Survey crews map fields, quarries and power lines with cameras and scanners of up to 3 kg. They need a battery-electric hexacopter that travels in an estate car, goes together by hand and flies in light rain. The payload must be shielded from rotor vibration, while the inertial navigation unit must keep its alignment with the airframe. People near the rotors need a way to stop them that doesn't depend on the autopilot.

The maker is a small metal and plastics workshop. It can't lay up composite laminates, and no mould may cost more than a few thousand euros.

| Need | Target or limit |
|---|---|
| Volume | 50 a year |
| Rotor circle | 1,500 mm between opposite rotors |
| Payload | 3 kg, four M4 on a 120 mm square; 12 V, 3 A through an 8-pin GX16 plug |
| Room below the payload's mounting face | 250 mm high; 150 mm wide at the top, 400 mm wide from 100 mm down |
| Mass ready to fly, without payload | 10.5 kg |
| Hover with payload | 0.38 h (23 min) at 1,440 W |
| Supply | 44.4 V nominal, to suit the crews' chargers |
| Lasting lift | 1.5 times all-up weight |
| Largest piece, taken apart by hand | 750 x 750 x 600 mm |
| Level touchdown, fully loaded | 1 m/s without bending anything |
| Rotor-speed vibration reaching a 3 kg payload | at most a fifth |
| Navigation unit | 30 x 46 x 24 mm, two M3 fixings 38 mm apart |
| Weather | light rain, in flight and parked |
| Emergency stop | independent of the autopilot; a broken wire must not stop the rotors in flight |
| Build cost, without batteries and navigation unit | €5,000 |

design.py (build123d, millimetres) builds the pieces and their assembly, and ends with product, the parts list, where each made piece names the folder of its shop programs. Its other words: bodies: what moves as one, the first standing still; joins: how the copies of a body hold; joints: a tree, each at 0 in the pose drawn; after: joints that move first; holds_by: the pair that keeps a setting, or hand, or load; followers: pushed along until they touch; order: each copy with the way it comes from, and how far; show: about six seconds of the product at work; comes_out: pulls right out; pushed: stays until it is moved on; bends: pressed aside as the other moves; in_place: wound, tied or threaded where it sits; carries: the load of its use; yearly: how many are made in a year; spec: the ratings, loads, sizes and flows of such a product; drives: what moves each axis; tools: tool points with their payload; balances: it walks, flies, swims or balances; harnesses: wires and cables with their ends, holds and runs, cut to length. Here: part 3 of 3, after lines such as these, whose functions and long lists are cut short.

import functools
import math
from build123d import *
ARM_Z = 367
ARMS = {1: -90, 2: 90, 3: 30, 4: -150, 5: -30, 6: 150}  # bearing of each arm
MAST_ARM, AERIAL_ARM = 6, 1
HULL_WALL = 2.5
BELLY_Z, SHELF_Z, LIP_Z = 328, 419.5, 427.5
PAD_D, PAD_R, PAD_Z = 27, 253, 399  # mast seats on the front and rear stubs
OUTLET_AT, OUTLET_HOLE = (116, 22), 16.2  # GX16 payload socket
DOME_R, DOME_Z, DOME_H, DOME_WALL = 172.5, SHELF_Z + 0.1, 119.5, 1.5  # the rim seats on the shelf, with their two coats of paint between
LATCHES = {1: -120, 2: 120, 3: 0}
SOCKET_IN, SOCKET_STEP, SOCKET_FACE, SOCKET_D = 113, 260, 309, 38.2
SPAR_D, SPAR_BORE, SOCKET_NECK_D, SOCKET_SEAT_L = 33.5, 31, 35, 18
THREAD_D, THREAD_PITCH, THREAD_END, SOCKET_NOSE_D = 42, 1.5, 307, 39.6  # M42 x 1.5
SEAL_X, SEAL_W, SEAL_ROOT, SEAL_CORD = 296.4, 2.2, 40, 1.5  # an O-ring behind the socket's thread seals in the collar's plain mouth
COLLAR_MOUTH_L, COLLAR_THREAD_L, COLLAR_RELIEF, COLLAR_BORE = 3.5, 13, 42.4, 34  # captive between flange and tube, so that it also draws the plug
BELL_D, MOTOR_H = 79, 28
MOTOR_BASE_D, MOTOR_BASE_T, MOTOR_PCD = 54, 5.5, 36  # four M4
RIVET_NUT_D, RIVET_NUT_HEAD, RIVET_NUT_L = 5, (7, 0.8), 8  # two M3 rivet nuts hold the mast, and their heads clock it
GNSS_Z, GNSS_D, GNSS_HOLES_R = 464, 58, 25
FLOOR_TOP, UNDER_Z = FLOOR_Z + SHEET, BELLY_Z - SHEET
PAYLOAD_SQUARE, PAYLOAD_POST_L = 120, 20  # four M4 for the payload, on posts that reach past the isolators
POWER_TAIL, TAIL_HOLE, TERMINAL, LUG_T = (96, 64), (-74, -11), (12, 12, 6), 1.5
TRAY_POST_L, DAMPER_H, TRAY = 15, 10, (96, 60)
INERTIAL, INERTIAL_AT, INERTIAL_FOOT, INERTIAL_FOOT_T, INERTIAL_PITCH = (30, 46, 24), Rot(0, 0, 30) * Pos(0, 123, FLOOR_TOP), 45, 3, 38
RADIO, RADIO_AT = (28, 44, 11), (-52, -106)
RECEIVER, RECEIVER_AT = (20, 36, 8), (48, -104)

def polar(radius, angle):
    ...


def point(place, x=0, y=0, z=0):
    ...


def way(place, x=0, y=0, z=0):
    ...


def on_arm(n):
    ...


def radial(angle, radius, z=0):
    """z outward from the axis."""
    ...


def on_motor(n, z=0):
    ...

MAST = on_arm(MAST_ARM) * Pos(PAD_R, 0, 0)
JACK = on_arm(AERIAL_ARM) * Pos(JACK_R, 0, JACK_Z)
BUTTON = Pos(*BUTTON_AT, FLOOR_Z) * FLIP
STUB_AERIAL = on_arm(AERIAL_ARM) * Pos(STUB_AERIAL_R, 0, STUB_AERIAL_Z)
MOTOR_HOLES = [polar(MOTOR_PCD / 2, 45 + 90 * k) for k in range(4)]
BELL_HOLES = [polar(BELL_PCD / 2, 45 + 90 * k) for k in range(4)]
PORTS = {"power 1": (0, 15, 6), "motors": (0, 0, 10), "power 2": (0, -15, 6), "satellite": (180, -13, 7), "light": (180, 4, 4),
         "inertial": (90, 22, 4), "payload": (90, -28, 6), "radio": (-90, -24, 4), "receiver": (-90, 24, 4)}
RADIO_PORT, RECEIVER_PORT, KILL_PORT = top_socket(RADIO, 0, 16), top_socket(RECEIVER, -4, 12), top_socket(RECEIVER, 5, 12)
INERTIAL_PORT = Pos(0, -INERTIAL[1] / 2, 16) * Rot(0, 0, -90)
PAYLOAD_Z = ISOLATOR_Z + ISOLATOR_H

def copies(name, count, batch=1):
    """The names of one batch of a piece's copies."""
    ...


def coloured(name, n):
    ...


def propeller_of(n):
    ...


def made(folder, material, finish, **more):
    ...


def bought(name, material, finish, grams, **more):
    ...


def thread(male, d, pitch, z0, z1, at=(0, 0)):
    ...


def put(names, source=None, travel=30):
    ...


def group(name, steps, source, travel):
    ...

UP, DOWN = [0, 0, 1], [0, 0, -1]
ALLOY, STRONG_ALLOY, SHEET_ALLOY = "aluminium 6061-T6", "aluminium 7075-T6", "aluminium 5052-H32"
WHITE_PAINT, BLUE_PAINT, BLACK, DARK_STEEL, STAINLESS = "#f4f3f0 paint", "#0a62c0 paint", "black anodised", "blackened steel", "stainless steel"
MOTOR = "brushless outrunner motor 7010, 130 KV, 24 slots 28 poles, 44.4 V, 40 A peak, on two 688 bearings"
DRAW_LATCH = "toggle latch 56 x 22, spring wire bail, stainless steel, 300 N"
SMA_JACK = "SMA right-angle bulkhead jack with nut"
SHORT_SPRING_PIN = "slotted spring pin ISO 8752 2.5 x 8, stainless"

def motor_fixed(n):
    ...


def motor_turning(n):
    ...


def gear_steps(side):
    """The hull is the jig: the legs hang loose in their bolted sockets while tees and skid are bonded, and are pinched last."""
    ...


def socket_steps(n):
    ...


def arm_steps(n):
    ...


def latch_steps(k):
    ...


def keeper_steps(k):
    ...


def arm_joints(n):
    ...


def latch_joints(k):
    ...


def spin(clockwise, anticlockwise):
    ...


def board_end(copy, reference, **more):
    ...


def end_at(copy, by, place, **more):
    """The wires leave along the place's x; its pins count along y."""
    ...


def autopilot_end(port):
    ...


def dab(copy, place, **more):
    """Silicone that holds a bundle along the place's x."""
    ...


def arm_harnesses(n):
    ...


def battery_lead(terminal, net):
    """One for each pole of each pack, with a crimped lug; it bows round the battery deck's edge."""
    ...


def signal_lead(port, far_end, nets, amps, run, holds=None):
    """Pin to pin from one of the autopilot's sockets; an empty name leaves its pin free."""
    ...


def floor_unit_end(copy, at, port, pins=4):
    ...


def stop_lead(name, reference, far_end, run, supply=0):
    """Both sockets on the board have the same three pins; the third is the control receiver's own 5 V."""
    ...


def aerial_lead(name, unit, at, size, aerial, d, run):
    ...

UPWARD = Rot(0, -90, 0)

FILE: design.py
OUTLET_CUPS = Pos(*OUTLET_AT, BELLY_Z + 11)
SERIAL = ["+5V", "TX>RX", "RX>TX", "GND"]
PAYLOAD_LINES = {"TRIGGER": "white", "EXPOSURE": "yellow", "PPS": "green", "TX": "blue", "RX": "orange", "GND": "black"}

# Rails
#   44.4 V: two 6S packs in series, each fused at 100 A, through the battery leads and the shunt; at its mass as made, 29 A in hover, 40 A with payload, 76 A with all six rotors
#     at their rated torque (13 A each from the bus). The autopilot holds the sum to 80 A, so peak torque is for single rotors, for seconds
#   44.4 V to each arm: a 30 A fuse on the power board, so that a short in one arm leaves five rotors and the autopilot running
#   5 V, twice: fused converters on the power board, 2 A each, through the two power leads to the autopilot, which feeds sensors, telemetry radio and light
#   5 V for the control receiver alone: a fused converter on the power board, 0.5 A, through the kill lead, so that the radio kill works with the autopilot dead
#   12 V: fused converter on the power board, 3 A, through the payload lead to the socket in the belly
# Motors: each has its drive board in the pod, reached by feed, arm coupling and arm loom; they run without encoders and brakes. A drive limits
#   its motor's current by its own shunt and thermistor, and reports speed, amps, volts and temperature on the telemetry line
# Sensors: inertial unit on CAN, satellite receiver with compass and time pulse on a serial socket; pack volts and amps on the power leads
# Payload: shutter trigger, exposure feedback, time pulse and a serial line for the gimbal, through the payload lead
# Stop: the arming button, while it stands at safe, or the control receiver's own kill output grounds the stop line. That turns off the gate supply
#   of every drive, whatever the autopilot does; a broken wire stops nothing in flight. The packs' anti-spark plugs are the isolator
harnesses = [
    *(harness for n in ARMS for harness in arm_harnesses(n)),
    *(battery_lead(k + 1, net) for k, net in enumerate(("PACK", "LINK", "LINK", "GND"))),
    *(signal_lead(port, board_end("Power board-1", reference, keyed="label"), [rail, rail, "AMPS", "VOLTS", "GND", "GND"], 0.7, [46, [58, PORTS[port][1], 369]])
      for port, reference, rail in (("power 1", "J31", "+5VA"), ("power 2", "J32", "+5VB"))),
    signal_lead("motors", board_end("Power board-1", "J33"), [*(f"PWM{n}" for n in ARMS), "TELEMETRY", "STOPPED", "GND", "GND"], 0.05, [46, [58, 0, 369]]),
    signal_lead("satellite", end_at("Satellite receiver-1", "JST GH 7", MAST * Pos(0, 0, GNSS_Z - 4) * Rot(0, 90, 0), fitted_in_place=True), [*SERIAL[:3], "SCL", "SDA", "PPS", "GND"], 0.15,
                [118, [-62, 16, 380], [-96, 40, 362], "floor", 70, "spar", 155, point(MAST, -53, 16, 383), point(MAST, -20, 8, 389), point(MAST, 0, 0, PAD_Z - 4), point(MAST, 0, 0, PAD_Z + 8)],
                {"floor": dab("Floor deck-1", on_arm(MAST_ARM) * Pos(128, 22, FLOOR_TOP + 1.5)), "spar": dab(f"Arm socket-{MAST_ARM}", on_arm(MAST_ARM) * Pos(180, SPAR_D / 2 + 1.8, ARM_Z))}),
    signal_lead("light", board_end("Light board-1", "J1"), ["+5V", "RED", "GREEN", "BLUE"], 0.06, [125, [-72, 0, 372], [-115, 0, 362], "floor", 95, [-175, 0, 362], [-196, 0, 372]], {"floor": dab("Floor deck-1", Pos(-142, 0, FLOOR_TOP + 1.2))}),
    signal_lead("inertial", end_at("Inertial unit-1", "push-pull 4", INERTIAL_AT * INERTIAL_PORT), ["+5V", "CAN_H", "CAN_L", "GND"], 0.15, [52]),
    signal_lead("radio", floor_unit_end("Telemetry radio-1", RADIO_AT, RADIO_PORT), SERIAL, 0.8, [90, [RADIO_AT[0], -80, 366]]),
    signal_lead("receiver", floor_unit_end("Control receiver-1", RECEIVER_AT, RECEIVER_PORT), ["", *SERIAL[1:]], 0.02, [90, [RECEIVER_AT[0] - 6, -80, 366]]),
    stop_lead("Button lead", "J35", end_at("Arming button-1", "solder", BUTTON * Pos(0, 0, -15) * Rot(0, 0, 90) * Rot(0, 90, 0), pitch=4, after="Arming button-1"), [66, [84, -13, 362], [110, -21, 362]]),
    stop_lead("Kill lead", "J36", floor_unit_end("Control receiver-1", RECEIVER_AT, KILL_PORT, 3), [56, [51, -76, 360]], 0.1),
    aerial_lead("Telemetry aerial lead", "Telemetry radio-1", RADIO_AT, RADIO, end_at("Aerial jack-1", "lead", JACK * Pos(-9, 0, HULL_WALL + 4.3) * Rot(0, 0, 180)), 1.8, [140, [-30, -150, 345], [-4, -190, 344]]),
    aerial_lead("Control aerial lead", "Control receiver-1", RECEIVER_AT, RECEIVER, end_at("Stub aerial-1", "lead", STUB_AERIAL * UPWARD), 1.1, [85, [22, -155, 346]]),
    {"name": "Payload lead", "after": "Autopilot-1",
     "ends": {"board": board_end("Power board-1", "J34"), "autopilot": autopilot_end("payload"),
              "socket": {"on": "Payload socket-1", "by": "solder", "at": point(OUTLET_CUPS), "out": UP, "after": "Payload socket-1",
                         "pins": {str(k + 1): point(OUTLET_CUPS, *polar(4 * (k < 7), 360 * k / 7)) for k in range(8)}}},
     "holds": {"fork": {"at": [100, OUTLET_AT[1], 374], "along": [1, 0, 0]}},
     "runs": [{"via": via, "cover": "twisted"} for via in (["board", 40, "fork"], ["autopilot", 120, [40, 48, 388], [74, 20, 394], "fork"], ["fork", 42, "socket"])],
     "wires": [["GND", "board.1", "socket.1", "AWG20 silicone black", 3], ["PAYLOAD", "board.2", "socket.2", "AWG20 silicone red", 3],
               *([net, f"autopilot.{k + 1}", f"socket.{k + 3}", f"AWG28 {colour}", 0.02] for k, (net, colour) in enumerate(PAYLOAD_LINES.items()))]},
]

ON_EACH_ARM = {"Arm spigot": 1, "Key pin": 1, "Contact carrier": 1, "Arm plug": 1, "Spigot screw": 4, "Pod insert": 2, "Pod screw": 2, "Plate insert": 4, "Motor plate": 1, "Plate screw": 4,
               "Motor screw": 4, "Drive standoff": 4, "Drive board": 1, "Drive screw": 4, "Thermal pad": 1, "Pod cover": 1, "Cover screw": 4}

product = {
    "name": "Survey hexacopter, 1,500 mm",
    "yearly": 50,
    "pieces": {
        "Hull": made("hull", "PA6", WHITE_PAINT),
        "Dome": made("dome", "ASA", WHITE_PAINT),
        "Floor deck": made("floor_deck", ALLOY, BLACK),
        "Root block": made("root_block", ALLOY, BLACK),
        "Belly plate": made("belly_plate", ALLOY, WHITE_PAINT),
        "Payload plate": made("payload_plate", ALLOY, BLACK),
        "Battery deck": made("battery_deck", ALLOY, BLACK),
        "Battery pad": made("battery_pad", "rubber EPDM", "black rubber"),
        "Battery divider": made("battery_divider", "foam", "grey foam"),
        "Autopilot tray": made("autopilot_tray", ALLOY, BLACK),
        "Leg socket": made("leg_socket", ALLOY, BLACK),
        "Leg": made("leg", STRONG_ALLOY, BLACK),
        "Tee": made("tee", ALLOY, "aluminium"),
        "Skid": made("skid", STRONG_ALLOY, BLACK),
        "Red sleeve": made("skid_sleeve", "foam", "#e8101e foam"),
        "Black sleeve": made("skid_sleeve", "foam", "#1c1a1a foam"),
        "Arm socket": made("arm_socket", ALLOY, BLACK, threads=[thread(True, THREAD_D, THREAD_PITCH, THREAD_END - SOCKET_FACE, SEAL_X + SEAL_W / 2 - SOCKET_FACE)]),
        "Arm spigot": made("arm_spigot", ALLOY, BLACK),
        "Collar": made("collar", ALLOY, BLACK, threads=[thread(False, THREAD_D, THREAD_PITCH, COLLAR_MOUTH_L, COLLAR_THREAD_L)]),
        "Contact carrier": made("contact_carrier", "PA12", "grey plastic"),
        "Receptacle carrier": made("receptacle_carrier", "PA12", "grey plastic"),
        "White arm": made("arm_tube", ALLOY, WHITE_PAINT),
        "Blue arm": made("arm_tube", ALLOY, BLUE_PAINT),
        "White pod": made("pod", "PA12", WHITE_PAINT),
        "Blue pod": made("pod", "PA12", BLUE_PAINT),
        "Pod cover": made("pod_cover", SHEET_ALLOY, BLACK),
        "Motor plate": made("motor_plate", ALLOY, "aluminium"),
        "Thermal pad": made("thermal_pad", "rubber", "#8fa6c4 rubber"),  # a soft, tacky gap pad of ceramic-filled acrylic rubber
        "Propeller adapter": made("propeller_adapter", ALLOY, BLACK),
        "Clamp plate": made("clamp_plate", ALLOY, "aluminium"),
        "Mast": made("mast", "PA12", WHITE_PAINT),
        "Mast cap": made("mast_cap", "PA12", WHITE_PAINT),
        "Light lens": made("light_lens", "resin", "clear"),
        "Power board": made("power_board", "FR4", "green"),
        "Drive board": made("drive_board", "FR4", "green"),
        "Light board": made("light_board", "FR4", "green"),
        "Motor base": bought(MOTOR, "aluminium 7075", BLACK, 32, threads=[thread(False, 4, 0.7, 0, MOTOR_BASE_T, at) for at in MOTOR_HOLES]),
        "Motor stator": bought(MOTOR, "copper on silicon steel", "copper", 150),
        "Motor bell": bought(MOTOR, "aluminium and steel", "#121214 paint", 102, threads=[thread(False, 3, 0.5, MOTOR_H, MOTOR_H - 5, at) for at in BELL_HOLES]),

        "Motor bearing outer": bought(MOTOR, "bearing steel", "steel", 2.6),
        "Motor bearing inner": bought(MOTOR, "bearing steel", "steel", 1.2),
        "Motor shaft clip": bought(MOTOR, "spring steel", DARK_STEEL, 0.3),
        "Propeller CW": bought("carbon propeller 26 x 8.5 inch, clockwise", "carbon fibre", "#4a4648 plastic", 68),
        "Propeller CCW": bought("carbon propeller 26 x 8.5 inch, anticlockwise", "carbon fibre", "#4a4648 plastic", 68),
        "Arm plug": bought("shrouded snap-in blind-mate plug with 2 bullet contacts 4 mm and 4 signal pins, 60 A, 80 V", "nylon and gilded brass", "yellow plastic", 5),
        "Arm receptacle": bought("snap-in blind-mate receptacle with 2 bullet contacts 4 mm and 4 signal pins, 60 A, 80 V", "nylon and gilded brass", "yellow plastic", 5),
        "Latch base": bought(DRAW_LATCH, STAINLESS, STAINLESS, 4),
        "Latch lever": bought(DRAW_LATCH, STAINLESS, STAINLESS, 5),
        "Latch bail": bought(DRAW_LATCH, "stainless spring steel 301", STAINLESS, 2, flexible=True),
        "Latch keeper": bought("catch plate for toggle latch 56, stainless steel", STAINLESS, STAINLESS, 2),
        "Battery": bought("lithium polymer pack 6S 22.2 V 16 Ah with 100 A slow fuse, protection for series use, thermistor and anti-spark 8 mm bullet contacts", "lithium polymer", "#30343a plastic", 1900),
        "Battery strap": bought("hook-and-loop battery strap 20 x 550 with buckle", "fabric", "#c02020 fabric", 9, flexible=True),
        "Battery terminal": bought("solder-in screw terminal M5, 85 A", "tinned brass", "nickel", 6, threads=[thread(False, 5, 0.8, TERMINAL[2], 0)]),
        "Autopilot": bought("cased flight controller 5 V 2.5 W with three inertial sensors and barometer", "ABS", "#d8681c plastic", 50),
        "Inertial unit": bought("SBG Ellipse 2 inertial navigation unit, CAN version, 5 V 0.7 W", "aluminium", "#b02028 paint", 47),
        "Telemetry radio": bought("telemetry radio module 915 MHz 5 V 1 W", "aluminium", "aluminium", 22),
        "Control receiver": bought("radio control receiver 2.4 GHz 5 V 0.5 W with supply and open-drain kill output on one socket", "ABS", "black plastic", 8),
        "Satellite receiver": bought("GNSS receiver module with patch antenna and compass 5 V 0.7 W", "FR4 and ceramic", "#2f6b45 plastic", 32),
        "Aerial jack": bought(SMA_JACK, "brass", "brass", 4, threads=[thread(True, 6.35, 0.706, HULL_WALL, HULL_WALL - 11)]),
        "Aerial jack nut": bought("SMA panel nut 1/4-36", "brass", "brass", 0.4, threads=[thread(False, 6.35, 0.706, 0, 2)]),
        "Whip aerial": bought("elbow whip aerial 915 MHz, SMA", "TPU", "black plastic", 14, threads=[thread(False, 6.35, 0.706, 0, -6)]),
        "Stub aerial": bought("sleeve dipole aerial 2.4 GHz with U.FL lead", "ABS", "#8c8884 plastic", 3),
        "Payload socket": bought("GX16 panel socket, 8 pins, 4 A", "zinc", "nickel", 10, threads=[thread(True, 16, 1, 0, 9)]),
        "Payload socket nut": bought("panel nut M16 x 1", "brass", "nickel", 3, threads=[thread(False, 16, 1, 0, 3)]),
        "Arming button": bought("latching panel push button 7 mm, 1 A", "ABS and brass", "black plastic", 2, threads=[thread(True, 7, 0.75, 0, 7)]),
        "Button nut": bought("panel nut M7 x 0.75", "brass", "nickel", 0.8, threads=[thread(False, 7, 0.75, 0, 2)]),
        "Mast nut": bought("blind rivet nut M3, flat head, aluminium", "aluminium", "aluminium", 0.4, set=True, threads=[thread(False, 3, 0.5, 0, -RIVET_NUT_L)]),
        "Isolator": bought("hollow silicone damping ball 18 x 14 for an 11 mm hole, 5 N/mm", "silicone", "black rubber", 2),
        "Isolator sleeve": bought("flanged spacer sleeve 5 x 22 for M3", "aluminium", "aluminium", 1),
        "Damper": bought("silicone gel mount 8 x 10 M3, stud and tapped hole, 0.3 N/mm", "silicone", "black rubber", 1.5, threads=[thread(True, 3, 0.5, 0, -5), thread(False, 3, 0.5, DAMPER_H, DAMPER_H - 4.2)]),
        "Tray post": bought("male-female hexagon standoff M3 x 15 + 6, aluminium", "aluminium", "aluminium", 1, threads=[thread(True, 3, 0.5, 0, -6), thread(False, 3, 0.5, TRAY_POST_L, TRAY_POST_L - 8)]),
        "Payload post": bought("hexagon standoff M4 x 20, female-female, aluminium", "aluminium", "aluminium", 1.8, threads=[thread(False, 4, 0.7, 0, 8), thread(False, 4, 0.7, PAYLOAD_POST_L, PAYLOAD_POST_L - 8)]),
        "Gasket": bought("self-adhesive closed-cell EPDM foam tape 6 x 4, 1,050 long", "foam", "grey foam", 3.5),
        "Skid plug": bought("rubber end plug for tube dia. 10 x 1.5", "rubber", "black rubber", 1.2),
        "Tee pin": bought("slotted spring pin ISO 8752 2.5 x 16, stainless", STAINLESS, DARK_STEEL, 0.4),
        "Root pin": bought(SHORT_SPRING_PIN, STAINLESS, DARK_STEEL, 0.2),
        "Carrier pin": bought(SHORT_SPRING_PIN, STAINLESS, DARK_STEEL, 0.2),
        "O-ring": {"bought": "ORING 40x1.5"},
        "Drag ring": {"bought": "ORING 33.5x1.5"},
        "Key pin": {"bought": "ISO2338 3x6"},
        "Drive pin": {"bought": "ISO2338 3x14"},
        "Leg nut": {"bought": "CLINCH M4"},
        "Isolator nut": {"bought": "CLINCH M3"},
        "Board standoff": {"bought": "STANDOFF M3x8"},
        "Drive standoff": {"bought": "STANDOFF M3x10"},
        "Pod insert": {"bought": "INSERT M3x4"},
        "Plate insert": {"bought": "INSERT M3x4"},
        "Inertial stud": {"bought": "STUD M3x10"},
        "Inertial nut": {"bought": "ISO10511 M3"},
        "Latch nut": {"bought": "ISO10511 M3"},
        "Keeper nut": {"bought": "ISO10511 M3"},
        # Machine screws without a nylon-insert nut are locked with medium thread-locker; those through hull and dome are bedded in sealant
        "Latch screw": {"bought": "ISO7380 M3x10", "finish": STAINLESS},
        "Keeper screw": {"bought": "ISO7380 M3x8", "finish": STAINLESS},
        "Leg bolt": {"bought": "ISO4762 M4x12"},
        "Pinch screw": {"bought": "ISO4762 M3x16"},
        "Isolator screw": {"bought": "ISO7380 M3x30"},
        "Socket screw": {"bought": "ISO7380 M2.5x5", "finish": DARK_STEEL},
        "Spigot screw": {"bought": "ISO7380 M2.5x4", "finish": DARK_STEEL},
        "Motor screw": {"bought": "ISO7380 M4x8"},
        "Pod screw": {"bought": "ISO7380 M3x5", "finish": STAINLESS},
        "Plate screw": {"bought": "ISO7380 M3x6"},
        "Drive screw": {"bought": "ISO7380 M3x6"},
        "Adapter screw": {"bought": "ISO4762 M3x8"},
        "Propeller screw": {"bought": "ISO7380 M8x16", "finish": DARK_STEEL},
        "Board screw": {"bought": "ISO7380 M3x8"},
        "Floor screw": {"bought": "ISO7380 M4x10"},
        "Deck screw": {"bought": "ISO7380 M4x10"},
        "Post screw": {"bought": "ISO7380 M4x8"},
        "Terminal screw": {"bought": "ISO7380 M5x6"},
        "Mast screw": {"bought": "ISO7380 M3x12"},
        "Tray screw": {"bought": "ISO7380 M3x5"},
        "Cover screw": {"bought": "TAPPING 2.2x8"},
        "Receiver screw": {"bought": "TAPPING 2.2x8"},
        "Cap screw": {"bought": "TAPPING 2.2x8", "finish": DARK_STEEL},
    },
    "bodies": {
        "hull": ["Hull-1"],
        "dome": ["Dome-1", *copies("Latch keeper", 3), *copies("Keeper screw", 6), *copies("Keeper nut", 6)],
        **{f"latch {k}": [f"Latch lever-{k}"] for k in LATCHES},
        **{f"bail {k}": [f"Latch bail-{k}"] for k in LATCHES},
        **{f"arm {n}": [coloured("arm", n), coloured("pod", n), f"Carrier pin-{n + 6}", *motor_fixed(n), *(copy for name, count in ON_EACH_ARM.items() for copy in copies(name, count, n))] for n in ARMS},
        **{f"collar {n}": [f"Collar-{n}", f"Drag ring-{n}"] for n in ARMS},
        **{f"rotor {n}": [*motor_turning(n), f"Propeller adapter-{n}", *copies("Drive pin", 2, n), *copies("Adapter screw", 4, n), propeller_of(n), f"Clamp plate-{n}", f"Propeller screw-{n}"] for n in ARMS},
    },
    "joins": [
        *([copy, "Hull-1", "glue"] for copy in ("Floor deck-1", "Belly plate-1", "Stub aerial-1", *copies("Arm socket", 6))),  # elastic polyurethane on primed nylon, which lets the skin swell
        ["Light lens-1", "Hull-1", "glue"],  # silicone sealant, which lets go for repairs
        *([copy, "Hull-1", "stake"] for copy in copies("Mast nut", 2)),  # each neck is upset behind the skin
        ["Gasket-1", "Hull-1", "glue"], ["Battery pad-1", "Battery deck-1", "glue"], ["Battery divider-1", "Battery-1", "glue"],  # self-adhesive
        *([copy, "Floor deck-1", "press"] for copy in copies("Leg nut", 12) + copies("Isolator nut", 4) + copies("Board standoff", 7) + copies("Inertial stud", 2)),
        ["Telemetry radio-1", "Floor deck-1", "glue"], ["Control receiver-1", "Floor deck-1", "glue"], ["Autopilot-1", "Autopilot tray-1", "glue"],  # double-sided foam tape
        *([copy, "Power board-1", "solder"] for copy in copies("Battery terminal", 4)),
        *([f"Isolator sleeve-{k}", f"Isolator-{k}", "press"] for k in range(1, 5)),
        ["Light board-1", "Light lens-1", "glue"],
        *([strap, copy, "tie"] for strap in copies("Battery strap", 2) for copy in ("Battery-1", "Battery-2", "Battery deck-1")),  # drawn tight through a buckle, shut by hook and loop
        *(join for k in range(1, 5) for skid in [f"Skid-{(k + 1) // 2}"] for join in (
            [f"Leg-{k}", f"Leg socket-{k}", "clamp"], [f"Leg-{k}", f"Tee-{k}", "glue"], [f"Tee-{k}", skid, "glue"], [f"Tee pin-{k}", f"Tee-{k}", "press"], [f"Skid plug-{k}", skid, "press"])),
        *([f"{colour} sleeve-{side}", f"Skid-{side}", "glue"] for colour in ("Red", "Black") for side in (1, 2)),
        *(join for n in ARMS for join in (
            [f"Arm socket-{n}", f"Root block-{n}", "glue"], [f"Root pin-{n}", f"Root block-{n}", "press"],  # retaining compound
            [f"Carrier pin-{n}", f"Arm socket-{n}", "press"], [f"Arm receptacle-{n}", f"Receptacle carrier-{n}", "snap"],
            [f"Carrier pin-{n + 6}", f"Arm spigot-{n}", "press"], [f"Arm plug-{n}", f"Contact carrier-{n}", "snap"],
            [f"Key pin-{n}", f"Arm spigot-{n}", "press"], [f"Arm spigot-{n}", coloured("arm", n), "glue"], [coloured("pod", n), coloured("arm", n), "glue"],
            *([copy, coloured("pod", n), "press"] for copy in copies("Pod insert", 2, n) + copies("Plate insert", 4, n)),
            *([copy, f"Motor plate-{n}", "press"] for copy in copies("Drive standoff", 4, n)),
            [f"Thermal pad-{n}", f"Pod cover-{n}", "glue"],  # it clings by its own tack until the transistors squeeze it
            *([pin, f"Propeller adapter-{n}", "press"] for pin in copies("Drive pin", 2, n)))),
    ],
    "joints": [
        *(joint for n in ARMS for joint in arm_joints(n)),
        *(joint for k in LATCHES for joint in latch_joints(k)),
        # The three latches hold the dome down on its gasket; once they are open it is lifted off by hand
        {"name": "dome", "type": "slide", "on": "hull", "moves": "dome", "at": [0, 0, DOME_Z], "axis": UP, "range": [0, 80], "comes_out": True, "after": {f"{joint} {k}": angle for k in LATCHES for joint, angle in (("latch", 100), ("bail", 160))}, "holds_by": "hand"},
    ],
    "followers": [{"joint": f"arm {n}", "between": [coloured("arm", n), f"Collar-{n}"], "pushed": True} for n in ARMS],
    "bends": [[f"Latch bail-{k}", f"Latch keeper-{k}"] for k in LATCHES],
    # 130 rpm/V is 0.073 N m an ampere: 20 A without end, 40 A for seconds, 4,500 rpm and 90 N at most with this propeller
    "drives": [{"joint": f"rotor {n}", "by": [f"Motor stator-{n}", f"Motor bell-{n}"], "rated": 1.45, "peak": 2.9, "speed": 27000, "brake": False} for n in ARMS],
    "harnesses": harnesses,
    "tools": [{"on": "Payload plate-1", "at": [0, 0, PAYLOAD_Z - PAYLOAD_POST_L], "payload_kg": 3}],
    "balances": True,
    "carries": [{"on": ["Payload plate-1"], "newtons": 30}],
    "order": [
        put("Hull-1"),
        *group("floor", [put("Floor deck-1"), put(copies("Leg nut", 12) + copies("Isolator nut", 4), UP), put(copies("Board standoff", 7) + copies("Inertial stud", 2), DOWN),
                         put(copies("Root block", 6), UP), put(copies("Floor screw", 12), DOWN)], UP, 120),
        put("Belly plate-1", DOWN),
        {"put": ["Aerial jack-1"], "path": [[0, 0, 25], way(JACK, x=70)]}, put("Aerial jack nut-1", DOWN), put("Stub aerial-1", DOWN), put(copies("Mast nut", 2), UP),
        *(step for k in LATCHES for step in latch_steps(k)),
        *(step for n in ARMS for step in socket_steps(n)),
        *gear_steps(1), *gear_steps(2),
        put("Payload socket-1", DOWN), put("Payload socket nut-1", UP), put("Arming button-1", UP, 110), put("Button nut-1", DOWN),
        *group("light", [put("Light lens-1"), put("Light board-1", UP)], DOWN, 30),
        put("Mast-1", UP), put(copies("Mast screw", 2), UP, 80),
        put(["Inertial unit-1", "Telemetry radio-1", "Control receiver-1"], UP, 120), *group("power", [put("Power board-1"), put(copies("Battery terminal", 4), UP)], UP, 120),
        put(copies("Board screw", 3) + copies("Tray post", 4) + copies("Inertial nut", 2) + copies("Terminal screw", 4), UP),
        put(copies("Damper", 4), UP), put("Autopilot tray-1", UP, 80), put(copies("Tray screw", 4), UP),
        put("Autopilot-1", UP, 80), put("Satellite receiver-1", UP), put(copies("Receiver screw", 4), UP),
        put("Mast cap-1", UP), *(put(f"Cap screw-{k + 1}", way(MAST * radial(90 * k, 0), z=1), 10) for k in range(4)),
        *group("deck", [put("Battery deck-1"), put("Battery pad-1", UP)], UP, 70), put(copies("Deck screw", 12), UP),
        put("Gasket-1", UP),
        *group("payload mount", [put("Payload plate-1"), put(copies("Payload post", 4), DOWN), put(copies("Post screw", 4), UP), put(copies("Isolator", 4), DOWN), put(copies("Isolator sleeve", 4), DOWN)], DOWN, 40),
        put(copies("Isolator screw", 4), DOWN), put("Whip aerial-1", DOWN, 10),
        *(step for n in ARMS for step in arm_steps(n)),
        put([propeller_of(n) for n in ARMS], UP), put(copies("Clamp plate", 6), UP), put(copies("Propeller screw", 6), UP),
        put("Battery-1", UP, 60), put("Battery divider-1", UP, 70), put("Battery-2", UP, 80), {"put": copies("Battery strap", 2), "in_place": "threaded"},
        *group("dome", [put("Dome-1"), *(step for k in LATCHES for step in keeper_steps(k))], UP, 80),
    ],
    "show": [{"light": True, "seconds": 0.5}, {"move": spin(1, 1), "seconds": 1.5}, {"move": spin(6, 6), "seconds": 2, "steady": True}, {"move": spin(12, 10), "seconds": 2, "steady": True}],
    "spec": {"grams": 10500,  # an estimate: with batteries, without payload
             "volts": 44.4, "watts": 1440, "run_hours": 0.38,
             "loads": [{"on": "Motor base-1", "newtons": 90, "way": UP, "at": point(on_motor(1))}]},
}
